We keep losing body-shop orders because we have no heavy spot-welding robot. I want a floor-mounted six-axis arm that carries a 210 kg welding gun, with the gun's hoses and cables already on it: cooling water out and back, air, weld current, gun motor cable and field bus. The wrist centre has to reach 2655 mm from the base axis, and the arm must serve fixtures all the way round it. The main axes need at least 90°/s and the wrist axes 120°/s. The wrist must tilt at least 90° each way with the lines fitted. Spots should repeat within ±0.1 mm.

It will run three shifts for eight years among spatter, dust and the odd water leak. The feet must land on the customers' 800 x 800 mm steel floor plates, and the whole arm has to stay under 1,400 kg for their cranes. Guns bolt to ISO 9409-1-125-6-M10. The controller cabinet stays as it is: it drives six servo axes at 400 V, and its leads end in a size 24 B power plug and a size 16 B encoder plug. ISO 10218-1 applies, so a main axis that runs away at full speed and load must be caught just past the end of its range. A fitter should be able to change any motor within two hours.

Plan on 1,000 a year. I'd like parts and assembly to come in at about €28,000 each, without the cabinet. How it's made and who makes it is up to you.

---

## What 210 kg at 2.655 m asks

The gun weighs 2,060 N. With the arm stretched forward it hangs about 2.6 m from the shoulder, which is 5.4 kN m before the arm's own weight. I estimate about 10 kN m in all. At the elbow the gun alone asks 2,060 N x 1.55 m = 3.2 kN m, and with forearm and wrist about 4.6.

The reach comes from four lengths. The shoulder stands 312 mm in front of the base axis, the lower arm is 1,075 long, and the wrist centre lies 1,280 along and 225 above the elbow. With the lower arm 76° forward that gives 312 + 1,043 + 1,300 = 2,655 mm.

## Holding the arm up at the shoulder

A bare J2 drive for 10 kN m would need a 60 N m motor behind a ratio of 210 at 80% efficiency, and a larger reducer than the 7,000 N m unit. A counterweight at 0.6 m for the missing 3.3 kN m would weigh about 560 kg, which breaks the crane limit.

So springs help J2. Two nested compression springs, of 24 and 18 mm bar, sit in a barrel that swings on the turret and pull on a 235 mm crank of the lower arm. They pull 12 to 26 kN; at both ends of J2's travel that is 26 kN x 0.235 m = 6.1 kN m. The worst remainder, near 30° forward, is an estimated 5.9 kN m with the gun's weight at the mounting face. J2 is rated at 6.7. The outer spring reaches about 640 MPa and the inner 695, or 735 and 800 inside the coils. Both must be shot-peened, which the model doesn't call for yet, and their fatigue life over the eight years has still to be worked out.

## Two motor sizes for six axes

The cost aim decides this: three 40 N m motors drive J1 to J3, three 12 N m motors drive the wrist, and J4 and J5 share one reducer type. Each reducer is a bought cycloidal unit whose own pair of main bearings carries its joint, with one more bearing at J5.

| Axis | Rated / peak, N m | Speed | Motor speed |
|---|---|---|---|
| J1 | 4,400 / 11,000 | 120°/s | 3,600 rpm |
| J2 | 6,700 / 17,000 | 105°/s | 3,675 rpm |
| J3 | 4,900 / 12,000 | 110°/s | 3,758 rpm |
| J4 | 1,360 / 3,400 | 140°/s | 3,843 rpm |
| J5 | 1,360 / 3,400 | 140°/s | about 3,550 rpm |
| J6 | 735 / 1,800 | 220°/s | about 3,560 rpm |

The motors allow 4,000 rpm. At J5 the gun asks 2,060 N x 0.257 m = 530 N m when its weight acts at the mounting face.

## Lines through the middle of J1

A motor on the J1 axis would block the way for cables and hoses. It stands 150 mm aside instead, and its 24-tooth pinion drives a 96-tooth centre gear ahead of a hollow reducer of ratio 45. Tooth play of 0.08 mm at the gear's 120 mm radius is divided by 45, which leaves about 0.04 mm at 2.9 m.

A steel pipe with acetal liners, 97 mm clear, leads the lines up. Turning 185° over some 0.64 m of upright run twists them by about 290° a metre. Ordinary robot cable doesn't bear that, so these lines are bought for 360° a metre.

## Wrist motors behind the elbow

Two 10 kg motors moved out to the wrist would add about 300 N m at J3, which has some 330 to spare, and would sit in the spatter. All three therefore sit behind the elbow and drive concentric shafts. Their wheels have 81, 76 and 71 teeth, so each 30-tooth pinion passes the wheels behind its own with at least 1 mm to spare and comes out with its motor.

In the wrist, mitre gears turn the corners. The fork's second arm runs on a 6817 bearing on a trunnion, so no gear shaft carries the gun. Shims set the mitre meshes.

## Castings, and where aluminium pays

At 1,000 a year patterns pay, and a casting gives hollow sections, bosses and reducer seats in one piece. Weldments would need many plates and long seams. Base, turret, lower arm, wrist body and fork are sand-cast ductile iron with 2° draft on most walls and 3 mm of stock on most machined faces. The J2 cheek stands on a closed box leg, because an open 30 mm plate would twist.

The forearm is cast aluminium. Its tube has about 9,500 mm² of wall: 26 kg a metre, against 67 in iron. The extra 40 kg, about a metre from J2, would add 400 N m that J2 can't spare with a long gun. The two wrist covers are small enough for gravity dies.

Gears are hardened 16MnCr5, turned and then toothed. Brackets and the connector box are laser-cut steel. Thirty-three M12 screws hold the lower arm to J2's carrier: 33 x 60 kN x 0.15 x 0.149 m = 44 kN m of friction, against 17 at peak.

## Stopping a runaway

J1 must turn more than a full circle, so a fixed block won't do. A striker on the turret tips a 70 x 40 mm steel lever in the base, which allows ±186° and then bends. It should take 9 kJ; a runaway brings an estimated 7.9.

J2 and J3 run onto mild steel cups that fold at 98 kN over 34 mm, or 3.3 kJ each. J2 meets two cups with 5.7 kJ, J3 one with 2.8. Bent levers and folded cups are replaced. Every motor has a spring-closed brake.

## Feeding the gun

A 64 mm tube brings the lines round the turret to a coupling plate on the lower arm. A 56 mm tube goes on through a spring retractor on the forearm, which pays out 215 mm, to a mast beside the gun. An adapter carries the mast and repeats the ISO face 42 mm further out.

At the base, two partitions part the drained bay of the water fittings from sockets, encoder board and cells. The bay stays open to the base's cable tunnel, so spray can still get round one partition there. A plate with sealed cable bushes must close the bay on that side; its room must still be checked, as the weld plug reaches back about to the tunnel's mouth. The panels lie on gaskets.

## Building and servicing it

The order is base, connector box, cable pipe and J1 reducer; turret; J2 and the lower arm; forearm with J3; the three shafts and their motors; then the wrist, built on a bench. The balancer is closed in a press and pinned on, and the harness and dress pack follow.

Motors sit outside, on plugs. Their gears come out with them: J1's 65 mm pinion through a 74 mm passage, the 58 mm input gears through 64, the wrist pinions of 64 through 72. Spare motors are sold with their gears shrunk on, and the service manual has the arm propped first, since the brake leaves with the motor. Without its gun the stretched arm brings 10 - 5.4 = 4.6 kN m against the springs' 6.1 and would swing up, so the lower arm is strapped to the base as well. Straps hold it at whatever angle a motor fails; a set comes with each robot, chosen for the full moment of the springs it has: 6.1 kN m as drawn, and more once J2 gets its stronger ones. Twelve grease nipples serve the gear rooms and the balancer.

## Check against the brief

- **Payload, 210 kg:** missed for guns whose centre lies more than about 0.16 m in front of the mounting face. With the weight at the face, J2 needs an estimated 5.9 of 6.7 kN m and J3 4.6 of 4.9, and J3's spare 330 N m / 2,060 N gives the 0.16 m. With the gun as far out as the wrist's rating allows, J3 needs about 5.4 kN m. That is over its continuous rating, though under peak, so such guns need lighter duty. J3 must get J2's 7 kN m reducer type in a larger elbow. That adds some 40 kg, and such guns already take J2 to 6.67 of its 6.7 kN m, so J2 must get stronger springs. The elbow's casting, and the springs' stress and room in the barrel, have still to be worked out.
- **Reach:** met, 2,655 mm.
- **All round:** met, ±185°.
- **Speeds:** met; the slowest main axis does 105°/s, the slowest wrist axis 140.
- **Tilt, 90°:** to be tested with the tube fitted. The joint has ±125° with the mast turned aside. When the mast lies in the plane of the bend, mast and wrist meet beyond about 105°, and at 90° the tube's trumpet ends only some 40 mm from the wrist.
- **Repeatability:** to be tested.
- **Eight years, spatter and water:** missed for leaks at the base's water fittings until a plate closes their bay toward the tunnel. The reducers' bearing life and the balancer springs' fatigue life must be calculated for three shifts of the customers' cycles; the rest is to be tested. A full turn of J4 or J6 bends the upper tube to about 80 mm radius, where 195 suits steady work, so programs should stay well short of it; limits set in the controller hold J4 and J6 to that, at angles found by test with both turned the same way.
- **Floor plate:** met, feet 716 x 612 mm.
- **Mass:** to be weighed. 1,140 kg is specified, 50 of it dress pack; the links as drawn add up to an estimated 1,250, and J3's larger reducer makes that 1,290 before elbow and springs grow. That is under 1,400 by less than a tenth.
- **Gun's lines, gun face and cabinet plugs:** met for the lines, all six, and for the face, six M10 on a 125 mm circle. The sockets are 24 B and 16 B as asked, but the buyer must still tell us the cabinet's contact layout, encoder type and amplifier currents; J2 alone takes 24 A at its rated torque.
- **Runaway, ISO 10218-1:** to be tested with drop tests. J3's folded end is tightest, as the forearm comes near the J2 stop there. With 2° more travel before the lug, the two would meet after about 2.8 kJ, or 28.6 mm of folding, with nothing in hand. So J3 gives up those 2°, which are 7.7 mm at the cup's 221 mm radius. That leaves 36 mm, and the cup can fold all its 34 and take 3.3 kJ.
- **Motor change:** to be tested.
- **Cost:** not costed. Two motor sizes, a shared wrist reducer, castings and flat sheet parts serve it, but parts and assembly must be priced against the €28,000 before release.

One more limit: the retractor meets the turret with J2 fully back and the elbow near its far end, so programs keep out of that corner. A blocked zone in the controller must enforce this; if the cabinet can't do that, the retractor has to move.

The model that follows doesn't yet have the wet bay's plate, J3's larger reducer and elbow, or J2's stronger, shot-peened springs; release waits for all three.

design.py (build123d, millimetres) builds the pieces and their assembly, and ends with product, the parts list, where each made piece names the folder of its shop programs. Its other words: bodies: what moves as one, the first standing still; joins: how the copies of a body hold; joints: a tree, each at 0 in the pose drawn; stops: copies that meet at the end of a range; loops: pins that close a linkage; couples: gears, screws, belts and cables; followers: pushed along until they touch; springs: their two ends; order: each copy with the way it comes from, and how far; show: about six seconds of the product at work; stands: false if it is held, hung or bolted down; mounted: what a wall, door or bench holds; pushed: stays until it is moved on; yearly: how many are made in a year; spec: the ratings, loads, sizes and flows of such a product; drives: what moves each axis; tools: tool points with their payload; harnesses: wires and cables with their ends, holds and runs, cut to length; tolerances: datums, sizes and fits that matter, by piece. Part 1 of 5:

FILE: design.py
"""Six-axis industrial robot, 210 kg at 2655 mm, with a spot-welding dress pack, in its transport pose."""
import math
from collections import defaultdict, namedtuple
from functools import cache

from build123d import *


# ---------------------------------------------------------------- axes
SHOULDER_OUT, SHOULDER_UP = 312, 670
ARM_LENGTH, ELBOW_OFFSET, FOREARM_LENGTH, FLANGE_REACH = 1075, 225, 1280, 215
ARM_LEAN = 60  # degrees back from upright; the forearm is level
CRANK, CRANK_ANGLE = 235, -98  # the balancer's pin on the lower arm
PIVOT_SPAN, BALANCER_Y = 635, -195

# ---------------------------------------------------------------- shop sizes
STOCK, DRAFT = 3, 2  # on castings
PLAY, SPIGOT_PLAY, TIGHT = 0.04, 0.1, 0.016  # off a shaft's diameter, off a large spigot's, and on a bearing seat's
HUB_TIGHT = {16: 0.024, 20: 0.028, 24: 0.028, 30: 0.028, 32: 0.035, 48: 0.035, 50: 0.05}  # on shafts in hubs, and on bushes: twice their tolerance
BREAK, LEAD = 0.5, 1  # chamfers of turned edges and of seats
PITCH = {3: 0.5, 4: 0.7, 5: 0.8, 6: 1, 8: 1.25, 10: 1.5, 12: 1.75, 16: 2, 20: 2.5, 24: 3}
TAP_DRILL = {3: 2.5, 4: 3.3, 5: 4.2, 6: 5, 8: 6.8, 10: 8.5, 12: 10.2, 16: 14, 20: 17.5, 24: 21}
CLEAR = {3: 3.4, 4: 4.5, 5: 5.5, 6: 6.6, 8: 9, 10: 11, 12: 13.5, 16: 17.5, 20: 24}
HEAD = {3: (5.5, 2.5), 4: (7, 3), 5: (8.5, 4), 6: (10, 5), 8: (13, 6), 10: (16, 8), 12: (18, 10), 16: (24, 14), 20: (30, 17)}  # ISO 4762: head, key
TOOLING_D = 8  # holes by which castings are screwed to the machine's table
MASTERING_D = 6
POINT_ANGLE, BEND_K = 118, 0.43
SEAL_LEAD = 20  # degrees of the cones that lead a shaft into a seal or a hub
# BACKLASH comes off each gear's teeth, and leaves under 1 arcmin at J1, J4, J5 and J6.
BACKLASH, PRESSURE_ANGLE = 0.04, 20  # spur flanks are ground and mitres lapped in pairs after hardening; here they are cut to size

WAY = {"+X": Vector(1, 0, 0), "-X": Vector(-1, 0, 0), "+Y": Vector(0, 1, 0), "-Y": Vector(0, -1, 0), "+Z": Vector(0, 0, 1), "-Z": Vector(0, 0, -1)}
ACROSS = {"X": "+Y", "Y": "+X", "Z": "+X"}


# ---------------------------------------------------------------- places
def polar(r, degrees, x=0, y=0):
    return x + r * math.cos(math.radians(degrees)), y + r * math.sin(math.radians(degrees))


def circle_of(count, d, start=0):
    """A bolt circle."""
    return [polar(d / 2, start + 360 * k / count) for k in range(count)]


def four(x, y):
    return [(x, y), (-x, y), (-x, -y), (x, -y)]


def direction(way):
    """A way is the name of an axis, or a slanted (x, y, z)."""
    return WAY[way] if way in WAY else Vector(way)


def stand(point, way, turn=0):
    """The place whose Z points along way."""
    return Location(Plane(point, x_dir=WAY[ACROSS[way[1]]] if way in WAY else None, z_dir=direction(way))) * Rot(0, 0, turn)


def spot(place, x=0, y=0, z=0):
    return (place * Pos(x, y, z)).position


def spots(place, points, z=0):
    return [spot(place, x, y, z) for x, y in points]


def heading(place, x=0, y=0, z=0):
    return (spot(place, x, y, z) - spot(place)).normalized()


FLOOR = Location()
SHOULDER = Vector(-SHOULDER_OUT, 0, SHOULDER_UP)
PIVOT = SHOULDER + Vector(PIVOT_SPAN, BALANCER_Y, 0)
ARM = stand(SHOULDER, "-Y", 90 - ARM_LEAN)  # X toward the elbow, Y forward, Z to the robot's left
ELBOW = spot(ARM, ARM_LENGTH)
FOREARM = stand(ELBOW + Vector(0, 0, ELBOW_OFFSET), "+Y", 180)  # X along J4, Y up, Z to the robot's right
WRIST = FOREARM * Pos(FOREARM_LENGTH, 0, 0)
CRANK_XY = polar(CRANK, CRANK_ANGLE)
CRANK_PIN = spot(ARM, *CRANK_XY, -BALANCER_Y)
BALANCER = Location(Plane(PIVOT, x_dir=WAY["+Y"], z_dir=CRANK_PIN - PIVOT))  # Z along the rod
ROD_OUT = (CRANK_PIN - PIVOT).length


# ---------------------------------------------------------------- sketches
def corner_arcs(corners, z=0):
    """For each corner (x, y) or (x, y, radius): its point, or the three points of its arc."""
    points, ends = [Vector(c[0], c[1], z) for c in corners], []
    for k, (corner, p) in enumerate(zip(corners, points)):
        if len(corner) < 3 or not corner[2]:
            ends.append((p,))
            continue
        a, b = (points[k - 1] - p).normalized(), (points[(k + 1) % len(points)] - p).normalized()
        half, r = math.acos(a.dot(b)) / 2, corner[2]
        ends.append((p + a * (r / math.tan(half)), p + (a + b).normalized() * (r / math.sin(half) - r), p + b * (r / math.tan(half))))
    return ends


def contour(corners, z=0):
    """A closed wire through the corners."""
    ends = corner_arcs(corners, z)
    edges = []
    for here, ahead in zip(ends, ends[1:] + ends[:1]):
        if len(here) == 3:
            edges.append(Edge.make_three_point_arc(*here))
        if (ahead[0] - here[-1]).length > 1e-6:
            edges.append(Edge.make_line(here[-1], ahead[0]))
    return Wire(edges)


def outline(corners, z=0, place=FLOOR):
    return Face(contour(corners, z)).moved(place)


def box_corners(x0, x1, y0, y1, r=0):
    return [(x0, y0, r), (x1, y0, r), (x1, y1, r), (x0, y1, r)]


def both_sides(side):
    """The corners of an outline that is symmetric about X."""
    return [(x, -y, *r) for x, y, *r in side] + side[::-1]


def regular(sides, across_flats, r=0):
    return [(*p, r) for p in circle_of(sides, across_flats / math.cos(math.pi / sides), 180 / sides)]


def disc(d, z=0, x=0, y=0, place=FLOOR):
    return Face(Wire.make_circle(d / 2, Plane((x, y, z)))).moved(place)


def discs(d, points, z=0):
    return [disc(d, z, x, y) for x, y in points]


def half_section(profile):
    """Corners (diameter, z) or (diameter, z, radius), to be revolved about Z."""
    return outline([(d / 2, *rest) for d, *rest in profile], place=Location(Plane.XZ))


def ring_section(bore, d, z0, z1):
    return half_section([(bore, z0), (d, z0), (d, z1), (bore, z1)])


def inset(corners, by):
    """The outline moved inward all round."""
    points = [Vector(c[0], c[1]) for c in corners]
    sense = math.copysign(1, sum(points[k - 1].cross(p).Z for k, p in enumerate(points)))
    moved = []
    for k, (corner, p) in enumerate(zip(corners, points)):
        a, b = (p - points[k - 1]).normalized(), (points[(k + 1) % len(points)] - p).normalized()
        q = p + Vector(-a.Y - b.Y, a.X + b.X) * (sense * by / (1 + a.dot(b)))
        r = corner[2] if len(corner) > 2 else 0
        moved.append((q.X, q.Y, r and max(r - by * math.copysign(1, sense * a.cross(b).Z), 1)))
    return moved


# ---------------------------------------------------------------- cast forms
def spun(profile, place=FLOOR):
    return Solid.revolve(half_section(profile), 360, Axis.Z).moved(place)


def boss(place, d, height, draft=4):
    """A round boss whose top, without its stock, lies at the place."""
    return spun([(0, -height), (d + 2 * height * math.tan(math.radians(draft)), -height), (d, STOCK), (0, STOCK)], place)


def drafted(corners, z0, z1, widest, edge=0, place=FLOOR, draft=DRAFT):
    """A block that tapers away from the level where it is widest; its free ends are rounded by edge."""
    levels = sorted({z0, widest, z1})
    block = Solid.make_loft([contour(inset(corners, abs(z - widest) * math.tan(math.radians(draft))), z) for z in levels], ruled=True)
    if edge:
        block = block.fillet(edge, [e for z in {z0, z1} - {widest} for e in block.edges().filter_by_position(Axis.Z, z - 0.01, z + 0.01)])
    return block.moved(place)


def faired(rows, count=19):
    """Rows at even steps, on curves that pass through the given ones and never overshoot them."""
    rates = [[(v - u) / (b[0] - a[0]) for u, v in zip(a, b)] for a, b in zip(rows, rows[1:])]
    slopes = [rates[0], *([2 * p * q / (p + q) if p * q > 0 else 0 for p, q in zip(a, b)] for a, b in zip(rates, rates[1:])), rates[-1]]
    for i in range(count):
        x = rows[0][0] + (rows[-1][0] - rows[0][0]) * i / (count - 1)
        k = max(j for j in range(len(rows) - 1) if rows[j][0] <= x)
        h = rows[k + 1][0] - rows[k][0]
        t = (x - rows[k][0]) / h
        yield [(1 + 2 * t) * (1 - t) ** 2 * a + t * (1 - t) ** 2 * h * p + t * t * (3 - 2 * t) * b + t * t * (t - 1) * h * q
               for a, b, p, q in zip(rows[k], rows[k + 1], slopes[k], slopes[k + 1])]


def limb(rows, parting, wall=0):
    """A loft along X through rows (x, y0, y1, z0, z1, corner radius), drafted from z = parting. With wall: the room inside."""
    sections, lean = [], math.tan(math.radians(DRAFT))
    for x, y0, y1, z0, z1, r in faired(rows):
        y0, y1, z0, z1, r = y0 + wall, y1 - wall, z0 + wall, z1 - wall, r - wall
        low, high = parting - z0, z1 - parting
        r0, r1 = min(r, 0.95 * low), min(r, 0.95 * high)
        corners = [(y0, parting), (y0 + lean * low, z0, r0), (y1 - lean * low, z0, r0), (y1, parting), (y1 - lean * high, z1, r1), (y0 + lean * high, z1, r1)]
        sections.append(contour(corners, x).moved(Location(Plane.YZ)))
    return Solid.make_loft(sections)


# ---------------------------------------------------------------- machined features
# way: the side that the tool comes from. A Seat or Flat rises from its floor; a Drill sinks from its mouth.
Seat = namedtuple("Seat", "note way floors d height cored lead hub", defaults=(0, 0, 0))  # cored: already open; hub: left standing
Flat = namedtuple("Flat", "note way floors length width height r bite", defaults=(12, 0))  # bite: the stock, where only a wall is skimmed
Drill = namedtuple("Drill", "note way mouths d depth kind", defaults=("through",))  # through, blind, reamed, blind reamed, tapped, tapped through
REAM_STOCK, REAM_SHORT = 0.3, 0.5  # what a reamer takes, and how far it stops short of the drill


def drilled_depth(size, thread):
    return thread + 3 * PITCH[size]


def drill_point(d):
    return d / 2 / math.tan(math.radians(POINT_ANGLE / 2))


def cutter(cut):
    """What one copy of the feature takes away, about Z."""
    if isinstance(cut, Flat):
        return Solid.extrude(outline(box_corners(-cut.length / 2, cut.length / 2, -cut.width / 2, cut.width / 2, cut.r)), (0, 0, cut.height))
    if isinstance(cut, Seat):
        mouth = [(cut.d, cut.height - cut.lead), (cut.d + 2 * cut.lead, cut.height)] if cut.lead else [(cut.d, cut.height)]
        return spun([(cut.hub, 0), (cut.d, 0), *mouth, (cut.hub, cut.height)])
    if cut.kind in ("tapped", "blind reamed"):
        core, deep = (TAP_DRILL[cut.d], drilled_depth(cut.d, cut.depth)) if cut.kind == "tapped" else (cut.d - REAM_STOCK, cut.depth + REAM_SHORT)
        return spun([(0, 0), (cut.d, 0), (cut.d, -cut.depth), (core, -cut.depth), (core, -deep), (0, -deep - drill_point(core))])
    return spun([(0, 0), (cut.d, 0), (cut.d, -cut.depth), (0, -cut.depth - drill_point(cut.d) * (cut.kind == "blind"))])


def sunk_tooling(way, mouths, depth, sunk, d):
    """Tooling holes whose screws' heads lie under a face that is milled."""
    return [Drill("tooling holes", way, mouths, TOOLING_D, depth), Drill("room for their heads", way, mouths, d, sunk, "blind")]


def mastering_hole(way, mouth):
    """Each link of a joint has one; a gauge enters both with the arm upright, the forearm level and the wrist straight, and the encoder is zeroed"""
    return Drill("mastering hole", way, [mouth], MASTERING_D, 8, "blind reamed")


def machine(cuts):
    """Takes the features out of the part that is being built."""
    if cuts:
        add([cutter(cut).moved(stand(point, cut.way)) for cut in cuts for point in cut[2]], mode=Mode.SUBTRACT)


# ---------------------------------------------------------------- turned forms
# Steps (diameter, z where it ends), with z rising. A third size is the length of a lead-in cone at the step's end, or if negative at its start.
Turned = namedtuple("Turned", "start outside inside", defaults=((),))


def lathe_line(start, steps, inside=False):
    """Corners (diameter, z) of a stepped outside or bore, its standing edges broken."""
    sense, line, z = -1 if inside else 1, [], start
    for k, (d, end, *lead) in enumerate(steps):
        first = k == 0 or sense * (d - steps[k - 1][0]) > 3 * BREAK
        last = k == len(steps) - 1 or sense * (d - steps[k + 1][0]) > 3 * BREAK
        cone = sum(lead)
        slope = (round(abs(cone) * math.tan(math.radians(SEAL_LEAD)), 1), abs(cone))
        (rise, head), (drop, tail) = (slope if chosen else (BREAK, BREAK) for chosen in (cone < 0, cone > 0))
        line += [(d - 2 * sense * rise, z), (d, z + head)] if first else [(d, z)]
        line += [(d, end - tail), (d - 2 * sense * drop, end)] if last else [(d, end)]
        z = end
    return line


def lathe_lines(form):
    return lathe_line(form.start, form.outside), lathe_line(form.start, form.inside, inside=True)


def between(outside, inside):
    """The half section between an outside and a bore; without a bore it is solid."""
    return half_section(outside + (inside[::-1] or [(0, outside[-1][1]), (0, outside[0][1])]))


def turned(form):
    return between(*lathe_lines(form))


# ---------------------------------------------------------------- gears, splines and keys
Teeth = namedtuple("Teeth", "module count z0 z1 angle thinned", defaults=(PRESSURE_ANGLE, BACKLASH))
Key = namedtuple("Key", "width sunk hub length")  # DIN 6885: depth in the shaft and in the hub
KEY_5, KEY_6, KEY_8, KEY_10 = Key(5, 3, 2.3, 22), Key(6, 3.5, 2.8, 25), Key(8, 4, 3.3, 32), Key(10, 5, 3.3, 50)
# A wrist hub that slides onto its shaft has a hardened involute spline, centred by its flanks, which bear 30 MPa at most at peak torque
SPLINE_MODULE, SPLINE_ANGLE, SPLINE_PLAY = 1, 25, 0.02  # a gear hob cuts it, deeper and steeper than ISO 4156 has it
RUNOUT_W, RUNOUT_R = 16, 3  # the neck behind a spline, and its corners


def tip_d(teeth):
    return teeth.module * (teeth.count + 2)


def half_tooth(module, count, r, angle=PRESSURE_ANGLE, thinned=BACKLASH):
    """Half the angle of an involute tooth at radius r, in degrees."""
    pitch_r, angle = module * count / 2, math.radians(angle)
    roll = math.acos(min(1, pitch_r * math.cos(angle) / r))
    return math.degrees((math.pi * module / 2 - thinned) / (2 * pitch_r) + math.tan(angle) - angle - math.tan(roll) + roll)


def toothed(teeth, dedendum, addendum):
    """The outline of involute teeth that reach so many modules under and over the pitch circle; a tooth stands on +X."""
    pitch_r = teeth.module * teeth.count / 2
    root, tip = pitch_r - dedendum * teeth.module, pitch_r + addendum * teeth.module
    foot = max(root, pitch_r * math.cos(math.radians(teeth.angle)))
    edges = []

    def flank(k, side, r):
        return Vector(*polar(r, 360 * k / teeth.count + side * half_tooth(teeth.module, teeth.count, r, teeth.angle, teeth.thinned)), teeth.z0)

    for k in range(teeth.count):
        for side in (-1, 1):
            edges.append(Edge.make_three_point_arc(*(flank(k, side, r) for r in (foot, (foot + tip) / 2, tip))))
            if foot > root:
                edges.append(Edge.make_line(flank(k, side, root), flank(k, side, foot)))
        edges += [Edge.make_line(flank(k, -1, tip), flank(k, 1, tip)), Edge.make_line(flank(k, 1, root), flank(k + 1, -1, root))]
    return Wire(edges)


def tooth_gaps(teeth):
    """The ring that is cut away round a spur gear or a splined shaft."""
    return Face(Wire.make_circle(tip_d(teeth) / 2 + 2, Plane.XY.offset(teeth.z0)), [toothed(teeth, 1.25, 1.05)])


def cut_teeth(teeth):
    """On the part that is being built."""
    extrude(tooth_gaps(teeth), teeth.z1 - teeth.z0, dir=WAY["+Z"], mode=Mode.SUBTRACT)


def cut_spline(teeth, neck):
    """On the shaft that is being built."""
    d, over = runout_d(teeth), tip_d(teeth) + 2 * RUNOUT_R
    revolve(half_section([(d, neck[0], RUNOUT_R), (over, neck[0]), (over, neck[1]), (d, neck[1], RUNOUT_R)]), Axis.Z, mode=Mode.SUBTRACT)
    cut_teeth(teeth)


def runout_d(teeth):
    """Of the neck behind a spline, into which the cutter runs."""
    return teeth.module * (teeth.count - 2.8)


def spline(d, z0, z1):
    return Teeth(SPLINE_MODULE, d // SPLINE_MODULE - 2, z0, z1, SPLINE_ANGLE, SPLINE_PLAY)


def spline_bore(d):
    """A hub's bore over its teeth."""
    return d - 3.2 * SPLINE_MODULE


def hub_spline(d, z):
    """What the broach takes out of a hub."""
    return Face(toothed(spline(d, z, z)._replace(thinned=0), 0.65, 1.15))


def keyway(bore, key, z):
    return outline(box_corners(0, bore / 2 + key.hub, -key.width / 2, key.width / 2), z)


def keyseat(d, key, *heights):
    return Flat("keyseat", "+X", [(d / 2 - key.sunk, 0, z) for z in heights], key.width, key.length, key.sunk + 1, key.width / 2)


def fitted_key(d, key, z):
    """The key that a bought shaft comes with."""
    return outline(box_corners(0, d / 2 + key.hub - 0.3, (PLAY - key.width) / 2, (key.width - PLAY) / 2), z)


# ---------------------------------------------------------------- sheet metal
# x runs along the underside, round the sharp corners of the folds (x, angle). holes: (d, points); taps: (size, points).
Sheet = namedtuple("Sheet", "t corners holes windows folds taps", defaults=((), (), (), ()))


def bend_radius(sheet):
    return 1.5 * sheet.t


def bend_zones(sheet):
    """For each fold: where it starts in the flat, its allowance, its angle, and the length that the folds so far save."""
    saved, zones = 0, []
    for x, angle in sheet.folds:
        turn = math.radians(abs(angle))
        setback = (bend_radius(sheet) + sheet.t * (angle > 0)) * math.tan(turn / 2)
        allowance = turn * (bend_radius(sheet) + BEND_K * sheet.t)
        start = x - saved - setback
        saved += 2 * setback - allowance
        zones.append((start, allowance, angle, saved))
    return zones


def unfolded(sheet, points):
    return [(x - max([0] + [zone[3] for fold, zone in zip(sheet.folds, bend_zones(sheet)) if x > fold[0]]), *rest) for x, *rest in points]


def blank(sheet, tapped=True):
    """The flat pattern."""
    rounds = [Wire.make_circle(d / 2, Plane((x, y, 0))) for d, points in [*sheet.holes, *(sheet.taps if tapped else ())] for x, y in unfolded(sheet, points)]
    return Face(contour(unfolded(sheet, sheet.corners)), rounds + [contour(unfolded(sheet, w)) for w in sheet.windows])


def bend_axis(sheet, start, angle):
    return Axis((start, 0, bend_radius(sheet) + sheet.t), (0, -1, 0)) if angle > 0 else Axis((start, 0, -bend_radius(sheet)), (0, 1, 0))


def legs(sheet):
    """For each flat leg: from and to in the flat, and where folding takes it."""
    place, x = Location(), -2000
    for start, allowance, angle, _ in bend_zones(sheet):
        yield x, start, place
        centre = bend_axis(sheet, start, angle).position
        place, x = place * Pos(centre) * Rot(0, -angle, 0) * Pos(-centre) * Pos(-allowance, 0, 0), start + allowance
    yield x, 2000, place


def sheet_part(sheet):
    flat, zones = blank(sheet), bend_zones(sheet)
    with BuildPart() as part:
        for k, (x0, x1, place) in enumerate(legs(sheet)):
            leg = (flat & outline(box_corners(x0, x1, -2000, 2000))).faces()[0]
            extrude(leg.moved(place), sheet.t, dir=heading(place, z=1))
            if k < len(zones):
                edge = leg.edges().sort_by(Axis.X)[-1]
                add(Solid.revolve(Face.extrude(edge, (0, 0, sheet.t)), abs(zones[k][2]), bend_axis(sheet, x1, zones[k][2])).moved(place))
    return part.part


SHIM_T, GASKET_T, GASKET_SET = 0.5, 2, 1.6  # a gasket as cut, and as the screws squeeze it


def shim(d, bore, size, holes):
    """Lies under a cartridge's flange, and is picked in steps of 0.05 to set a mitre's mesh."""
    return Sheet(SHIM_T, regular(4, d, d / 2), [(CLEAR[size], holes), (bore + 0.5, [(0, 0)])])


def turned_part(form, cuts=(), recess=()):
    with BuildPart() as part:
        revolve(turned(form), Axis.Z)
        if recess:
            revolve(half_section(recess), Axis.Z, mode=Mode.SUBTRACT)
        machine(cuts)
    return part.part


def gear_part(form, teeth, key=None, cuts=(), splined=0):
    with BuildPart() as part:
        revolve(turned(form), Axis.Z)
        cut_teeth(teeth)
        if key:
            extrude(keyway(min(form.inside)[0], key, form.start), form.outside[-1][1] - form.start, mode=Mode.SUBTRACT)
        if splined:
            extrude(hub_spline(splined, form.start), form.outside[-1][1] - form.start, dir=WAY["+Z"], mode=Mode.SUBTRACT)
        machine(cuts)
    return part.part


def sleeve_part(bore, d, z0, z1):
    with BuildPart() as part:
        revolve(ring_section(bore, d, z0, z1), Axis.Z)
    return part.part


# ================================================================ bought units
# ---------------------------------------------------------------- cycloidal reducers
# z = 0 is the flange's face on the spigot's side; the carrier's face lies at z = height.
Reducer = namedtuple("Reducer", "flange_d body_d out_d spigot flange_t height bore size holes out_size out_holes face_seal")  # face_seal: bore of the O-ring in the carrier's face
CARRIER_PROUD, O_RING_CORD, O_RING_Z = 8, 3, -8
PILOT_CORD, SQUEEZED = 2, 0.8  # the O-rings round pilots; a groove's depth as a part of the cord
RECESS = SQUEEZED * PILOT_CORD
REGISTER = 5  # how deep a carrier sits in the link that it turns


def screw_groups(outer_d, inner_d, step):
    """Three groups of eleven, between the reducer's three cranks."""
    return [polar(d / 2, group + step * k) for group in (0, 120, 240) for d, row in ((outer_d, [k - 3.5 for k in range(8)]), (inner_d, (-2, 0, 2))) for k in row]


J1_REDUCER = Reducer(480, 420, 400, 35, 35, 75, 174, 12, circle_of(20, 452, 9), 16,
                     [polar(172, a) for a in (7, 20, 33, 46, 134, 147, 160, 173, *(270 + 11 * (k - 3.5) for k in range(8)))], None)  # the pinion room crosses this face, so flange sealant closes it
J2_REDUCER = Reducer(410, 355, 335, 35, 35, 95, 58, 12, circle_of(20, 384, 9), 12, screw_groups(308, 270, 10), 220)
J3_REDUCER = Reducer(356, 305, 290, 32, 35, 85, 58, 12, circle_of(16, 331, 11.25), 12, screw_groups(266, 230, 11.5), 200)
WRIST_REDUCER = Reducer(232, 190, 176, 22, 24, 62, 68, 10, circle_of(12, 212, 15), 10, circle_of(24, 156, 7.5), 130)  # J4 and J5
J6_REDUCER = Reducer(196, 160, 146, 20, 20, 33, 56, 8, [polar(89, a) for a in range(0, 360, 30) if a % 180 != 90], 8,
                     [polar(60, a + b) for a in range(60, 360, 60) for b in (-10, 10)], 90)


def reducer_races(unit):
    """The carrier's waist, and from and to for its two main bearings."""
    z0, z1 = 6 - unit.spigot, unit.height - 2 * unit.out_size - 4
    width = round((z1 - z0) * 0.3)
    return round(unit.out_d * 0.85), (z0, z0 + width), (z1 - width, z1)


def reducer_case(unit):
    waist, rear, front = reducer_races(unit)
    bore, pins, spigot_d, groove_d = unit.out_d + 1, waist + 2, unit.body_d - SPIGOT_PLAY, o_ring_bore(unit)
    with BuildPart() as part:
        revolve(half_section([(bore, -unit.spigot), (spigot_d - 2, -unit.spigot), (spigot_d, 1 - unit.spigot), (spigot_d, 0), (unit.flange_d, 0),
                              (unit.flange_d, unit.flange_t - 2), (unit.flange_d - 4, unit.flange_t), (spigot_d, unit.flange_t),
                              (spigot_d, unit.height - CARRIER_PROUD), (bore, unit.height - CARRIER_PROUD),
                              (bore, front[0]), (pins, front[0]), (pins, rear[1]), (bore, rear[1])]), Axis.Z)
        revolve(ring_section(groove_d, unit.body_d + 1, O_RING_Z - 2, O_RING_Z + 2), Axis.Z, mode=Mode.SUBTRACT)
        extrude(discs(CLEAR[unit.size], unit.holes), unit.flange_t, mode=Mode.SUBTRACT)
    return part.part


def reducer_carrier(unit):
    waist, rear, front = reducer_races(unit)
    d, z0, z1 = unit.out_d - SPIGOT_PLAY, rear[0] - PLAY, front[1] + PLAY
    with BuildPart() as part:
        revolve(half_section([(unit.bore, -unit.spigot), (d, -unit.spigot), (d, z0), (waist, z0), (waist, z1), (d, z1),
                              (d, unit.height - 1), (d - 2, unit.height), (unit.bore, unit.height)]), Axis.Z)
        extrude(discs(unit.out_size, unit.out_holes, unit.height), -2 * unit.out_size, mode=Mode.SUBTRACT)
        if unit.face_seal:
            revolve(ring_section(unit.face_seal - 1, unit.face_seal + 2 * O_RING_CORD + 1, unit.height - SQUEEZED * O_RING_CORD, unit.height), Axis.Z, mode=Mode.SUBTRACT)
    return part.part


def main_bearing(unit):
    waist, rear, _ = reducer_races(unit)
    return sleeve_part(waist + 2 * PLAY, unit.out_d + 1, 0, rear[1] - rear[0])


def o_ring_bore(unit):
    return unit.body_d - 2 * SQUEEZED * O_RING_CORD


def o_ring(bore, cord=O_RING_CORD):
    with BuildPart() as part:
        Torus((bore + cord) / 2, cord / 2)
    return part.part


def sealed_pilot(note, way, mouths, d, depth, cored):
    """A pilot bore with the recess for an O-ring at its mouth."""
    return [Seat(f"{note} O-ring recess", way, [Vector(p) - WAY[way] * RECESS for p in mouths], round(d) + 3 * PILOT_CORD, RECESS, cored),
            Seat(note, way, [Vector(p) - WAY[way] * depth for p in mouths], d, depth - RECESS, cored, BREAK)]


def shaft_seal(shaft, d, width):
    """DIN 3760; its open side, at z = 0, faces the grease."""
    wall, floor = (d - shaft) / 4, 0.7 * width
    with BuildPart() as part:
        revolve(half_section([(d, 0), (d, width), (shaft + 0.6 * wall, width), (shaft - 0.6, 0.35 * width), (shaft + wall, 0.25 * width),
                              (shaft + 1.4 * wall, floor), (d - wall, floor), (d - wall, 0)]), Axis.Z)
    return part.part


def reducer_well(unit, place):
    """The cast room for a reducer's spigot."""
    d, floor = unit.body_d - 2 * STOCK, -unit.spigot - 4
    return spun([(0, floor), (d - 3, floor, 4), (d, 10), (0, 10)], place)


IN_IRON, IN_ALUMINIUM = 2, 2.9  # a case screw's thread, in diameters


def reducer_seat(unit, place, way, face_d, cored, note, thread=IN_IRON):
    """What a housing needs for a reducer's case."""
    deep = unit.spigot + 2
    return [Seat(f"{note} face", way, [spot(place)], face_d, STOCK + 3, cored),
            Seat(f"{note} spigot bore", way, [spot(place, z=-deep)], unit.body_d, deep, cored, LEAD),
            Drill(f"{note} case screws", way, spots(place, unit.holes), unit.size, round(thread * unit.size), "tapped")]


def carrier_seat(unit, place, way, face_d, cored, holes, through, note):
    """What a link needs for the carrier that turns it."""
    return [Seat(f"{note} rim", way, [spot(place, z=unit.height - REGISTER)], face_d, STOCK + 3, cored),
            Seat(f"{note} register", way, [spot(place, z=unit.height)], unit.out_d, REGISTER, cored, LEAD),
            Drill(f"{note} carrier screws", way, spots(place, holes, unit.height), CLEAR[unit.out_size], through)]


# ---------------------------------------------------------------- servo motors
# z = 0 is the flange's face; the shaft points to +Z, and the sockets stand on +X with their mouths to the rear.
Motor = namedtuple("Motor", "side flange_t length pilot holes size shaft shaft_end key cap_d cap_h socket_d")
MAIN_MOTOR = Motor(174, 18, 285, 114.3, circle_of(4, 200, 45), 12, 32, 66, KEY_10, 130, 45, 40)
WRIST_MOTOR = Motor(130, 12, 146, 110, circle_of(4, 145, 45), 8, 24, 42, KEY_8, 96, 38, 20)
PILOT_H, SHAFT_SHOULDER, SHAFT_SCREW, SHAFT_THREAD, MOTOR_WALL = 5, 8, 8, 24, 8
SOCKET_Z, SOCKET_Y, SOCKET_LIFT, SIGNAL_SOCKET_D = -56, 15, 18, 15


def motor_rooms(motor):
    """The case's bore, the shaft's journal, and the levels of front shield, stator's end, brake's end and rear shield."""
    return motor.side - 2 * MOTOR_WALL - 2, motor.shaft + 6, (-motor.flange_t, round(-0.7 * motor.length), 14 - motor.length, -motor.length)


def motor_socket(motor, power):
    if power:
        return motor.side / 2 + max(SOCKET_LIFT, motor.socket_d / 2 + 6), max(SOCKET_Y, motor.socket_d / 2), SOCKET_Z
    return motor.side / 2 + SOCKET_LIFT, -SOCKET_Y, SOCKET_Z


def motor_case(motor):
    bore, journal, (front, _, brake, rear) = motor_rooms(motor)
    half = motor.side / 2
    with BuildPart() as part:
        extrude(outline(box_corners(-half, half, -half, half, 14)), -motor.flange_t)
        extrude(outline(regular(8, motor.side - 2, 6), front), rear - front)
        chamfer(part.faces().sort_by(Axis.Z)[0].edges(), 3)
        revolve(half_section([(0, 0), (motor.pilot - PLAY, 0), (motor.pilot - PLAY, PILOT_H - 1), (motor.pilot - 2, PILOT_H), (0, PILOT_H)]), Axis.Z)
        extrude(outline(box_corners(half - 4, half + 12, -26, 26, 3), SOCKET_Z + 12), 26)
        for power, d in ((True, motor.socket_d), (False, SIGNAL_SOCKET_D)):
            x, y, z = motor_socket(motor, power)
            extrude(disc(d, z, x, y), 36)
            extrude(outline(box_corners(half, x, y - 6, y + 6), z + 14), 20)
        extrude(disc(bore, front), brake - front, mode=Mode.SUBTRACT)
        extrude(disc(journal + 1, rear), motor.length + PILOT_H, mode=Mode.SUBTRACT)
        extrude([disc(2 * journal, z) for z in (front, brake - 10)], 10, mode=Mode.SUBTRACT)
        extrude(discs(CLEAR[motor.size], motor.holes), -motor.flange_t, mode=Mode.SUBTRACT)
    return part.part


def motor_stator(motor):
    bore, _, (front, end, _, _) = motor_rooms(motor)
    return sleeve_part(round(0.6 * bore) + 2, bore, end, front - 6)


def motor_brake(motor):
    bore, journal, (_, end, brake, _) = motor_rooms(motor)
    return sleeve_part(journal + 1, bore, brake, end - 12)


def motor_bearing(motor):
    journal = motor_rooms(motor)[1]
    return sleeve_part(journal + PLAY, 2 * journal, 0, 10)


def motor_rotor(motor):
    bore, journal, (front, end, _, rear) = motor_rooms(motor)
    magnets, brake_disc = round(0.6 * bore), bore - 16
    with BuildPart() as part:
        revolve(turned(Turned(rear - 16, [(12, rear), (journal, end - 11.7), (brake_disc, end - 7), (journal, end + 4), (magnets, front - 10),
                                          (journal, SHAFT_SHOULDER), (motor.shaft + HUB_TIGHT[motor.shaft], motor.shaft_end)])), Axis.Z)
        extrude(fitted_key(motor.shaft, motor.key, SHAFT_SHOULDER + 1), motor.key.length)
        extrude(disc(SHAFT_SCREW, motor.shaft_end), -SHAFT_THREAD, mode=Mode.SUBTRACT)
    return part.part


def motor_encoder(motor):
    return sleeve_part(12.2, 68, -motor.length - 26, -motor.length)


def motor_cap(motor):
    with BuildPart() as part:
        add(drafted(regular(8, motor.cap_d, 22), -motor.length - motor.cap_h, -motor.length, -motor.length, 7, draft=4))
        extrude(disc(motor.cap_d - 14, -motor.length), 4 - motor.cap_h, mode=Mode.SUBTRACT)
    return part.part


def motor_seat(motor, place, way, passage, wall, note, cored=0):
    """What a housing needs for a motor."""
    return [Flat(f"{note} motor pad", way, [spot(place)], motor.side - 3, motor.side - 3, STOCK + 1, 17),
            *sealed_pilot(f"{note} motor pilot", way, [spot(place)], motor.pilot, PILOT_H + 1, cored),
            Seat(f"{note} shaft passage", way, [spot(place, z=wall)], passage, wall - PILOT_H - 1, cored),
            Drill(f"{note} motor screws", way, spots(place, motor.holes), motor.size, 20, "tapped")]


# ---------------------------------------------------------------- standard parts
# Bore, outside, width. All are open, and run in the grease of their gear room.
BEARINGS = {"6905": (25, 42, 9), "6906": (30, 47, 9), "6909": (45, 68, 12), "6014": (70, 110, 20), "6817": (85, 110, 13)}
TAPER_BORE, TAPER_D, TAPER_W, TAPER_CUP_W = 20, 42, 15, 12  # 32004 X
NEEDLE_BORE, NEEDLE_D, NEEDLE_W = 32, 45, 17  # RNA 49/28
SEALS = {"J4 hub seal": (70, 100, 10), "J5 hub seal": (45, 60, 8), "J6 hub seal": (30, 40, 7), "Trunnion seal": (85, 100, 9)}


def housing(number):
    """A ball bearing is pressed onto its shaft, and slides into this bore (H7)."""
    return BEARINGS[number][1] + TIGHT


def ball_track(number, gap):
    bore, d, width = BEARINGS[number]
    land, ball = bore + 0.3 * (d - bore) + 2 * gap, 0.35 * (d - bore)
    return [(land, 0.25 * width - gap), (land + ball, 0.4 * width - gap), (land + ball, 0.6 * width + gap), (land, 0.75 * width + gap)]


def inner_ring(number):
    bore, _, width = BEARINGS[number]
    track = ball_track(number, 0)
    with BuildPart() as part:
        revolve(half_section([(bore, 0), (track[0][0], 0), *track, (track[0][0], width), (bore, width)]), Axis.Z)
    return part.part


def outer_ring(number):
    bore, d, width = BEARINGS[number]
    track, face = ball_track(number, PLAY / 2), d - 0.3 * (d - bore)
    with BuildPart() as part:
        revolve(half_section([(d, 0), (face, 0), (face, 0.3), (track[0][0], 0.3), *track, (track[0][0], width - 0.3), (face, width - 0.3), (face, width), (d, width)]), Axis.Z)
    return part.part


def make_taper_cup():
    """Its back face lies on z = 0."""
    with BuildPart() as part:
        revolve(half_section([(33, 0), (TAPER_D, 0), (TAPER_D, TAPER_CUP_W), (39, TAPER_CUP_W)]), Axis.Z)
    return part.part


def make_taper_cone():
    """With its rollers."""
    with BuildPart() as part:
        revolve(half_section([(TAPER_BORE, 0), (27, 0), (27, 1), (33.5 - PLAY, 1), (39 - PLAY, TAPER_CUP_W), (31, 13), (31, TAPER_W), (TAPER_BORE, TAPER_W)]), Axis.Z)
    return part.part


def make_needle_bearing():
    return sleeve_part(NEEDLE_BORE + PLAY / 2, NEEDLE_D, 0, NEEDLE_W)


WHEEL_SHIM_BORE, WHEEL_SHIM_D, WHEEL_SHIM_T = 37, BEARINGS["6906"][1], 3  # DIN 988 rings; they bear on the outer ring alone


def make_wheel_shim():
    return sleeve_part(WHEEL_SHIM_BORE, WHEEL_SHIM_D - SPIGOT_PLAY, 0, WHEEL_SHIM_T)


def cap_screw(size, length):
    head, key = HEAD[size]
    with BuildPart() as part:
        revolve(half_section([(0, -length), (size - 1, -length), (size, 0.5 - length), (size, 0), (head, 0), (head, 0.9 * size), (head - 0.2 * size, size), (0, size)]), Axis.Z)
        extrude(outline(regular(6, key), size), -0.55 * size, mode=Mode.SUBTRACT)
    return part.part


def parallel_key(key):
    with BuildPart() as part:
        extrude(outline(box_corners(-key.width / 2, key.width / 2, -key.length / 2, key.length / 2, key.width / 2)), key.width)
    return part.part


NIPPLE, NIPPLE_THREAD = 8, 6


def make_grease_nipple():
    with BuildPart() as part:
        revolve(half_section([(0, -NIPPLE_THREAD), (NIPPLE, -NIPPLE_THREAD), (NIPPLE, 4), (4.5, 7), (6.5, 9), (4, 12), (0, 12)]), Axis.Z)
        extrude(outline(regular(6, 11)), 4)
    return part.part


def set_screw(size, length):
    """ISO 4026; its socket end lies on z = 0."""
    with BuildPart() as part:
        revolve(turned(Turned(-length, [(size, 0)])), Axis.Z)
        extrude(outline(regular(6, size / 2)), -0.4 * size, mode=Mode.SUBTRACT)
    return part.part


EYE_THREAD = 30


def make_lifting_eye():
    """DIN 580 M20."""
    with BuildPart() as part:
        revolve(half_section([(0, -EYE_THREAD), (20, -EYE_THREAD), (20, 0), (40, 0), (38, 8), (24, 13), (0, 13)]), Axis.Z)
        with Locations(stand((0, 0, 38), "-Y")):
            Torus(28, 8)
    return part.part


CLAMP_LENGTH, CLAMP_RISE, CLAMP_HOLES = 71, 29, [(0, -26), (0, 26)]  # DIN 3015-1, group 5


def cable_clamp(bore):
    """The bundle runs along X. Its two halves are drawn as one"""
    with BuildPart() as part:
        extrude(outline(box_corners(-15, 15, -CLAMP_LENGTH / 2, CLAMP_LENGTH / 2, 6)), 2 * CLAMP_RISE)
        add(spun([(0, -15), (bore + 6, -15), (bore, -10), (bore, 10), (bore + 6, 15), (0, 15)], stand((0, 0, CLAMP_RISE), "+X")), mode=Mode.SUBTRACT)
        extrude(discs(CLEAR[6], CLAMP_HOLES), 2 * CLAMP_RISE, mode=Mode.SUBTRACT)
    return part.part


GUARD_FOLD = CLAMP_LENGTH / 2 + 4
CABLE_GUARD = Sheet(2, box_corners(-CLAMP_LENGTH / 2, GUARD_FOLD + 50, -30, 30, 10), [(CLEAR[6], [(y, x) for x, y in CLAMP_HOLES])], folds=[(GUARD_FOLD, -90)])


def make_cable_guard():
    """Lies on a clamp as its cover plate, and turns down over its outer end."""
    return sheet_part(CABLE_GUARD)


def make_grommet():
    with BuildPart() as part:
        revolve(half_section([(44, -4), (58, -4, 2), (58, 0), (50.2, 0), (50.2, 20), (42, 20), (42, -2)]), Axis.Z)
    return part.part


# The stops of J2 and J3 are wedges with mild steel cups on both sides, which fold up in an overrun and are then replaced
# A cup folds at about 98 kN over 34 mm, which is 3.3 kJ; its coned lip starts the first fold without a peak.
# At full speed, reach and load, with rotor and gravity and without the brake, J2 brings 5.7 kJ to two cups (230 MPa in the post), and J3 2.8 kJ to one (155 MPa in the lug).
BUFFER_D, BUFFER_BORE, BUFFER_H, BUFFER_FOOT, BUFFER_PITCH, WEDGE_L, WEDGE_W = 38, 31, 55, 4, 48, 70, 45
STOP_BUFFER = ([(BUFFER_D - 2 * BREAK, 0), (BUFFER_D, BREAK), (BUFFER_D, BUFFER_H - 8), (BUFFER_D - 2, BUFFER_H)],
               [(0, 0), (0, BUFFER_FOOT), (BUFFER_BORE, BUFFER_FOOT), (BUFFER_BORE, BUFFER_H)])
BUFFER_CUTS = [Drill("screw hole", "-Z", [(0, 0, 0)], CLEAR[8], BUFFER_FOOT)]
Stop = namedtuple("Stop", "place r half levels")  # place: on the joint's axis, X through the wedge. The buffers' faces lie on radii, half degrees to each side


def buffer_seats(stop):
    return [stop.place * Rot(0, 0, side * stop.half) * stand((stop.r, -side * BUFFER_H, z), way) for side, way in ((1, "+Y"), (-1, "-Y")) for z in stop.levels]


def wedge_corners(stop):
    """The inner and the outer end of a buffer's seat, as (x, y) about the joint's axis."""
    return [tuple(spot(Rot(0, 0, stop.half), stop.r + end * WEDGE_L / 2, -BUFFER_H))[:2] for end in (-1, 1)]


def buffer_threads(stop):
    return [Drill("buffer screws", tuple(heading(seat, z=1)), [spot(seat)], 8, 15, "tapped") for seat in buffer_seats(stop)]


def make_stop_buffer():
    with BuildPart() as part:
        revolve(between(*STOP_BUFFER), Axis.Z)
        machine(BUFFER_CUTS)
    return part.part


ARM_BUNDLE, TRUNK_BUNDLE, DRESS_BUNDLE = 32, 40, 42  # clamp bores
HOLDER_RISE, HOLDER_HOLES = 73, [(0, -32), (0, 32)]  # the dress tube's holders: axis over the foot, and the foot's threads
TAB_T, TAB_HOLES = 6, [(-60, -15), (-60, 15)]  # the plate under such a holder


# ================================================================ base
BASE_FRONT, BASE_REAR, BASE_HALF, BASE_PLATE, BASE_TOP = -342, 374, 305, 38, 210
CONE_FOOT_D, CONE_TOP_D = 646, 482
WELL_FLOOR, WELL_UNDER = 158, 143  # the floor under the J1 reducer
TUNNEL_HALF, TUNNEL_SHOULDER, TUNNEL_TOP, TUNNEL_BORE, TUNNEL_ROOF = 170, 205, 229, 140, 210
J1_PLACE = stand((0, 0, BASE_TOP), "+Z")
FLOOR_BOLTS, LIFTING_EYES = four(298, 212) + four(222, 272), four(275, 262)
PIPE_D, PIPE_BORE, PIPE_FLANGE_D, PIPE_FLANGE_T, PIPE_HOLES = 110, 102, 144, 6, circle_of(6, 130, 30)
BOX_SCREW_Y = 168
BOX_SCREWS = [(y, z) for y in (-BOX_SCREW_Y, BOX_SCREW_Y) for z in (65, 165)]
EARTH_YZ, LUG_T = (-BOX_SCREW_Y, 115), 1
# The clamps stand on a bench in the tunnel, and are worked from above through its hatch
BASE_CLAMP_X, BASE_CLAMP_Y, BASE_CLAMP_Z = 306, 72, 72
BASE_CLAMPS = {TRUNK_BUNDLE: stand((BASE_CLAMP_X, -BASE_CLAMP_Y, BASE_CLAMP_Z), "+Z"), DRESS_BUNDLE: stand((BASE_CLAMP_X, BASE_CLAMP_Y, BASE_CLAMP_Z), "+Z")}
BASE_EARTHS = {name: stand((BASE_CLAMP_X, y, BASE_CLAMP_Z), "+Z") for name, y in (("weld", 16), ("strap", -10))}  # between the clamps, on bare metal
HATCH, HATCH_SCREWS = box_corners(284, 346, -122, 122, 14), [(288, -136), (288, 136), (358, -136), (358, 136), (358, -45), (358, 45)]
HATCH_COVER = Sheet(4, box_corners(272, 369, -147, 147, 8), [(CLEAR[6], HATCH_SCREWS)])
HATCH_GASKET = HATCH_COVER._replace(t=GASKET_T, windows=[HATCH])
# The J1 stop, on the far side: the turret's striker tips a lever against one wall of its pocket or the other, which allows over a full turn.
# In an overrun the lever bends over the pocket's edge, and is replaced. It pushes with 170 to 190 kN, and takes 9 kJ before the striker could pass it;
# full speed, reach and load bring 7.9 kJ, with the rotor and without the brake
J1_RANGE, J1_STOP, STRIKER_R, STRIKER_W, STRIKER_T, STRIKER_TIP, STRIKER_SEAT = 185, 186, 265, 48, 40, 238, 281
LEVER_W, LEVER_TIP_W, LEVER_T, LEVER_HINGE, LEVER_LENGTH, LEVER_BENT, LEVER_PIN_D, LEVER_PIN_L = 70, 44, 40, 90, 224, 56, 30, 85
LEVER_PIVOT, POCKET_W, STOP_WALL, STOP_BLOCK_HALF, STOP_BLOCK_TOP, STOP_BLOCK_FACE = stand((0, 264, 54), "+Y"), LEVER_T + 2, 25, 135, 148, BASE_HALF - 1
STRIKER_EDGE = (spot(Rot(0, 0, 180 - J1_STOP), STRIKER_W / 2, STRIKER_R + STRIKER_T / 2).X, STRIKER_TIP - spot(LEVER_PIVOT).Z)
LEVER_TAPER = math.atan2((LEVER_W - LEVER_TIP_W) / 2, LEVER_LENGTH - LEVER_HINGE)
LEVER_FLANK = LEVER_W / 2 * math.cos(LEVER_TAPER) + LEVER_HINGE * math.sin(LEVER_TAPER)  # from the pin to the plane of the face that is struck
LEVER_SWING = math.degrees(math.atan2(*STRIKER_EDGE) + math.asin(LEVER_FLANK / math.hypot(*STRIKER_EDGE)) - LEVER_TAPER)
J1_MASTERING = (216, 150)
FOOT_GAP, FOOT_RELIEF = 208, 12  # between the feet, under each side of the plate
BASE_NIPPLE = stand((0, -267, 166), "-Y")
BASE_TOOLING = sunk_tooling("-Z", spots(FLOOR, [(-320, -165), (-320, 165), (348, -235), (348, 235)], -STOCK), BASE_PLATE + STOCK, 12, 22)

BASE_CUTS = [
    Flat("floor face", "-Z", [((BASE_FRONT + BASE_REAR) / 2, 0, 0)], BASE_REAR - BASE_FRONT + 16, 2 * BASE_HALF + 16, STOCK + 1),
    Flat("relief between the feet", "-Z", [(0, side * (BASE_HALF - 22), FOOT_RELIEF) for side in (-1, 1)], FOOT_GAP, 76, FOOT_RELIEF),
    *reducer_seat(J1_REDUCER, J1_PLACE, "+Z", CONE_TOP_D + 6, 400, "J1"),
    Seat("pipe flange face", "+Z", [(0, 0, WELL_FLOOR)], PIPE_FLANGE_D + 24, STOCK + 1, 90),
    *sealed_pilot("pipe bore", "+Z", [(0, 0, WELL_FLOOR)], PIPE_D, WELL_FLOOR - WELL_UNDER + 1, 90),
    Drill("pipe screws", "+Z", spots(FLOOR, PIPE_HOLES, WELL_FLOOR), 5, 8, "tapped"),
    Seat("spot faces", "+Z", spots(FLOOR, FLOOR_BOLTS + LIFTING_EYES, BASE_PLATE - 1), 42, 3),
    Drill("floor bolts M20", "+Z", spots(FLOOR, FLOOR_BOLTS, BASE_PLATE - 1), CLEAR[20], BASE_PLATE - 1),
    Drill("lifting eyes", "+Z", spots(FLOOR, LIFTING_EYES, BASE_PLATE - 1), 20, BASE_PLATE - 1, "tapped through"),
    Flat("hatch face", "+Z", [((240 + BASE_REAR) / 2, 0, TUNNEL_TOP)], BASE_REAR - 220, 2 * TUNNEL_HALF, STOCK + 1),
    Drill("hatch screws", "+Z", spots(FLOOR, HATCH_SCREWS, TUNNEL_TOP), 6, 12, "tapped"),
    Drill("clamp screws", "+Z", [p for place in BASE_CLAMPS.values() for p in spots(place, CLAMP_HOLES)], 6, 15, "tapped"),
    Drill("earth screws", "+Z", [spot(place) for place in BASE_EARTHS.values()], 8, 18, "tapped"),
    Drill("lever pin", "+Y", [(0, STOP_BLOCK_FACE + 2, spot(LEVER_PIVOT).Z)], LEVER_PIN_D, LEVER_PIN_L + 4, "reamed"),
    mastering_hole("+Z", (*J1_MASTERING, TUNNEL_SHOULDER)),
    Drill("connector box screws", "+X", [(BASE_REAR, y, z) for y, z in BOX_SCREWS], 8, 20, "tapped"),
    Drill("earth screw", "+X", [(BASE_REAR, *EARTH_YZ)], 6, 15, "tapped"),
    Drill("grease nipple", "-Y", [spot(BASE_NIPPLE)], NIPPLE, 10, "tapped"),
    Drill("grease way", "-Y", [spot(BASE_NIPPLE)], 6, 64)]


@cache
def base_skin():
    plan = box_corners(BASE_FRONT, BASE_REAR + 6, -BASE_HALF - 1, BASE_HALF + 1, 36)
    with BuildPart() as part:
        revolve(half_section([(0, 20), (CONE_FOOT_D + 17, 20), (CONE_TOP_D - 3, BASE_TOP + STOCK), (0, BASE_TOP + STOCK)]), Axis.Z)
        add(drafted([(-200, 10), (BASE_FRONT + 3, 10), (BASE_FRONT + 6, 78, 30), (-236, 204), (-200, 204)], -75, 75, 0, 10, stand((0, 0, 0), "-Y"), 6))
        add(drafted(inset(plan, 0.5), 20, 240, 20), mode=Mode.INTERSECT)
        add(drafted(plan, -STOCK, BASE_PLATE, -STOCK, 4))
        add(drafted(box_corners(140, BASE_REAR + 10, -TUNNEL_HALF - 5, TUNNEL_HALF + 5, 20), 0, TUNNEL_SHOULDER, 0, 10))
        add(drafted(box_corners(248, BASE_REAR + 20, -TUNNEL_HALF + 8, TUNNEL_HALF - 8, 16), 180, TUNNEL_TOP + STOCK, 180, 10))
        add(drafted(box_corners(BASE_REAR - 40, BASE_REAR + 20, -BOX_SCREW_Y - 20, BOX_SCREW_Y + 20, 14), 20, 186, 20, 6))
        add(drafted(box_corners(-STOP_BLOCK_HALF, STOP_BLOCK_HALF, 190, STOP_BLOCK_FACE, 16), 20, STOP_BLOCK_TOP, 20, 4, draft=1))
        add(drafted(box_corners(-15, 15, spot(BASE_NIPPLE).Y - 0.6, -230, 5), 140, 182, 140, 3))
        split(bisect_by=Plane.YZ.offset(BASE_REAR), keep=Keep.BOTTOM)
        well = J1_REDUCER.body_d - 2 * STOCK
        revolve(half_section([(0, WELL_FLOOR + STOCK), (PIPE_FLANGE_D + 6, WELL_FLOOR + STOCK), (PIPE_FLANGE_D + 16, WELL_FLOOR - 1), (well - 4, WELL_FLOOR - 1, 8),
                              (well, BASE_TOP + 5), (0, BASE_TOP + 5)]), Axis.Z, mode=Mode.SUBTRACT)
    return part.part


def lever_pocket(wall=0):
    """A cored V whose sides lie against the lever at the ends of its swing, and flare where it bends; it is open below, so that dirt falls through. With wall: the metal round it."""
    slope, foot = math.tan(math.radians(LEVER_SWING)), (LEVER_W / 2 + 0.2) / math.cos(math.radians(LEVER_SWING)) + wall
    edge, top = spot(Rot(0, LEVER_SWING, 0), LEVER_W / 2, 0, LEVER_HINGE).Z, STOP_BLOCK_TOP + 2 - spot(LEVER_PIVOT).Z
    mouth = foot + edge * slope + (top - edge) * math.tan(math.radians(LEVER_BENT))
    side = [(foot + 12 * slope, spot(LEVER_PIVOT).Z + STOCK + wall), (foot + 12 * slope, -12), (foot + edge * slope, -edge, 20), (mouth, -top), (mouth, -155)]
    return Solid.extrude(outline(side + [(-x, *rest) for x, *rest in side[::-1]], -POCKET_W / 2 - wall, LEVER_PIVOT), (0, POCKET_W + 2 * wall, 0))


@cache
def base_room():
    """Under the cone, and the cable tunnel to the rear."""
    with BuildPart() as part:
        revolve(half_section([(0, -10), (560, -10), (560, 30), (574, 45, 8), (568, 78, 20), (CONE_TOP_D + 26, WELL_UNDER, 14), (PIPE_D - 8, WELL_UNDER),
                              (PIPE_D - 10, WELL_FLOOR + 20), (0, WELL_FLOOR + 20)]), Axis.Z)
        extrude(outline(box_corners(-TUNNEL_BORE, TUNNEL_BORE, 26, WELL_UNDER - 4, 16), 180, Location(Plane.YZ)), 90)
        extrude(outline(box_corners(-TUNNEL_BORE - 1, TUNNEL_BORE + 1, 25, TUNNEL_ROOF, 30), 262, Location(Plane.YZ)), BASE_REAR - 252)
        add(drafted(box_corners(-19, 19, -BASE_CLAMP_Y - 40, BASE_CLAMP_Y + 40, 8), -50, 0, -50, place=Pos(BASE_CLAMP_X, 0, BASE_CLAMP_Z)), mode=Mode.SUBTRACT)
        add(lever_pocket(STOP_WALL), mode=Mode.SUBTRACT)
        extrude(outline(HATCH, TUNNEL_ROOF - 8), TUNNEL_TOP - TUNNEL_ROOF + 14)
    return part.part


def make_base():
    with BuildPart() as part:
        add(base_skin())
        add([base_room(), lever_pocket()], mode=Mode.SUBTRACT)
        machine(BASE_TOOLING + BASE_CUTS)
    return part.part


LEVER_SIDE = [(-LEVER_W / 2, LEVER_W / 2, LEVER_W / 2 - 3), (LEVER_HINGE, LEVER_W / 2), (LEVER_LENGTH, LEVER_TIP_W / 2, 3)]
STOP_LEVER = Sheet(LEVER_T, both_sides(LEVER_SIDE))
LEVER_CUTS = [Drill("pin hole", "+Z", [(0, 0, LEVER_T)], LEVER_PIN_D + 0.5, LEVER_T)]
# The lever's pin is hardened and pressed into a reamed hole, from which a puller draws it when the lever is replaced
LEVER_PIN = Turned(0, [(LEVER_PIN_D + HUB_TIGHT[LEVER_PIN_D], LEVER_PIN_L, -2)])
LEVER_PIN_CUTS = [Drill("puller thread", "+Z", [(0, 0, LEVER_PIN_L)], 12, 16, "tapped")]
# The striker's foot is sunk in a pocket of the turret, whose end takes the blow at 135 MPa; two screws hold it against tipping. Its nose bends with 480 MPa at most.
STRIKER_L, STRIKER_TOP, STRIKER_HEADS, STRIKER_SCREWS = 132, STRIKER_SEAT + 32, STRIKER_SEAT + 17, [(-44, 0), (44, 0)]
STRIKER_FOOT = box_corners((SPIGOT_PLAY - STRIKER_L) / 2, (STRIKER_L - SPIGOT_PLAY) / 2, -STRIKER_T / 2, STRIKER_T / 2, 16)
STRIKER_SIDE = [(STRIKER_W / 2, STRIKER_TIP), (STRIKER_W / 2, STRIKER_SEAT, 4), (STRIKER_L / 2 + 2, STRIKER_SEAT), (STRIKER_L / 2 + 2, STRIKER_TOP + 2)]
STRIKER_BLANK = Sheet(STRIKER_T, STRIKER_SIDE + [(-x, *rest) for x, *rest in STRIKER_SIDE[::-1]])  # with stock round the foot
STRIKER_CUTS = [Seat("counterbores", "-Z", spots(FLOOR, STRIKER_SCREWS, STRIKER_HEADS), 26, STRIKER_HEADS - STRIKER_SEAT),
                Drill("screw holes", "+Z", spots(FLOOR, STRIKER_SCREWS, STRIKER_TOP), CLEAR[16], STRIKER_TOP - STRIKER_SEAT)]


def make_stop_lever():
    with BuildPart() as part:
        extrude(blank(STOP_LEVER), LEVER_T, dir=WAY["+Z"])
        machine(LEVER_CUTS)
    return part.part


def make_lever_pin():
    return turned_part(LEVER_PIN, LEVER_PIN_CUTS)


def make_stop_striker():
    with BuildPart() as part:
        extrude(outline(STRIKER_BLANK.corners, place=Location(Plane.XZ)), STRIKER_T / 2, both=True)
        extrude(outline(STRIKER_FOOT, STRIKER_TIP), STRIKER_TOP - STRIKER_TIP, mode=Mode.INTERSECT)
        machine(STRIKER_CUTS)
    return part.part


def make_hatch_cover():
    return sheet_part(HATCH_COVER)


def make_hatch_gasket():
    return sheet_part(HATCH_GASKET)


# ---------------------------------------------------------------- J1 drive
GEAR_Z, GEAR_ROOF, DOME_TOP, J1_MOTOR_Z = 302, 330, 350, 410
PIPE_TOP = DOME_TOP + 4 - WELL_FLOOR
PIPE_TRACK = GEAR_ROOF - 12 - WELL_FLOOR  # from here up it is hardened and plunge-ground for the seal
PIPE = Turned(-12, [(PIPE_D - PLAY, 0), (PIPE_FLANGE_D, PIPE_FLANGE_T), (PIPE_D + 3, PIPE_TRACK), (PIPE_D - PLAY / 2, PIPE_TOP, 5)], [(PIPE_BORE, PIPE_TOP)])
# A liner goes into each end of the pipe, so that the cables touch no steel. Its lip passes through the seal and the base's bore.
LINER_BORE, LINER_LIP, LINER_LENGTH = 97, 10, (PIPE_TOP - PIPE.start) / 2 - 0.5
# Cold acetal shrinks out of its press fit, so a bead at each liner's tip snaps into a groove in the middle of the pipe.
LINER_D, LINER_LIP_D, BEAD_D, BEAD_W, BEAD_FLANK = PIPE_BORE + 0.1, PIPE_D - 2, PIPE_BORE + 1.1, 7, 1.5
PIPE_LINER = Turned(-LINER_LENGTH, [(BEAD_D, 0, -3), (LINER_LIP_D, LINER_LIP)], [(LINER_BORE, LINER_LIP, 11)])
LINER_WAIST = [(BEAD_D, BEAD_W - BEAD_FLANK - LINER_LENGTH), (LINER_D, BEAD_W - LINER_LENGTH), (LINER_D, 0), (LINER_LIP_D, 0)]
PIPE_MIDDLE, BEAD_GROOVE_D = (PIPE.start + PIPE_TOP) / 2, BEAD_D + 0.3
PIPE_GROOVE = [(d, PIPE_MIDDLE + z) for d, z in ((PIPE_BORE, -BEAD_W - 1), (BEAD_GROOVE_D, 1 - BEAD_W), (BEAD_GROOVE_D, BEAD_W - 1), (PIPE_BORE, BEAD_W + 1))]
PIPE_CUTS = [Drill("flange screws", "+Z", spots(FLOOR, PIPE_HOLES, PIPE_FLANGE_T), CLEAR[5], PIPE_FLANGE_T)]
SEAL_D, SEAL_W = 140, 12
SUN_PILOT, SUN_HOLES = 130, circle_of(6, 152)
CENTRE_TEETH = Teeth(2.5, 96, 0, 22)
CENTRE_GEAR = Turned(0, [(tip_d(CENTRE_TEETH), CENTRE_TEETH.z1)], [(SUN_PILOT, 12), (205, CENTRE_TEETH.z1)])
CENTRE_GEAR_CUTS = [Drill("sun screws", "-Z", spots(FLOOR, SUN_HOLES), CLEAR[8], 12)]
J1_TEETH = Teeth(2.5, 24, J1_MOTOR_Z - GEAR_Z - 24, J1_MOTOR_Z - GEAR_Z + 2)
# Each motor's pinion is warmed to 150 C and shrunk onto the shaft: on J1 the seat stays shut to 1900 N m of tilt, and the teeth give 240 at most.
# A hardened washer and a screw secure it; their 29 kN bend the washer with 680 MPa.
END_WASHER_D, END_WASHER_T = 40, 8
END_WASHER = Turned(0, [(END_WASHER_D, END_WASHER_T)], [(CLEAR[SHAFT_SCREW], END_WASHER_T)])
J1_PINION = Turned(SHAFT_SHOULDER, [(52, J1_TEETH.z0), (tip_d(J1_TEETH), J1_TEETH.z1)], [(MAIN_MOTOR.shaft, J1_TEETH.z1 - END_WASHER_T / 2), (END_WASHER_D + 0.5, J1_TEETH.z1)])
J1_MOTOR_Y = J1_TEETH.module * (J1_TEETH.count + CENTRE_TEETH.count) / 2


def make_cable_pipe():
    return turned_part(PIPE, PIPE_CUTS, PIPE_GROOVE)


def make_pipe_liner():
    return turned_part(PIPE_LINER, recess=LINER_WAIST)


def make_centre_gear():
    return gear_part(CENTRE_GEAR, CENTRE_TEETH, cuts=CENTRE_GEAR_CUTS)


def make_j1_pinion():
    return gear_part(J1_PINION, J1_TEETH, MAIN_MOTOR.key)


def make_end_washer():
    return turned_part(END_WASHER)
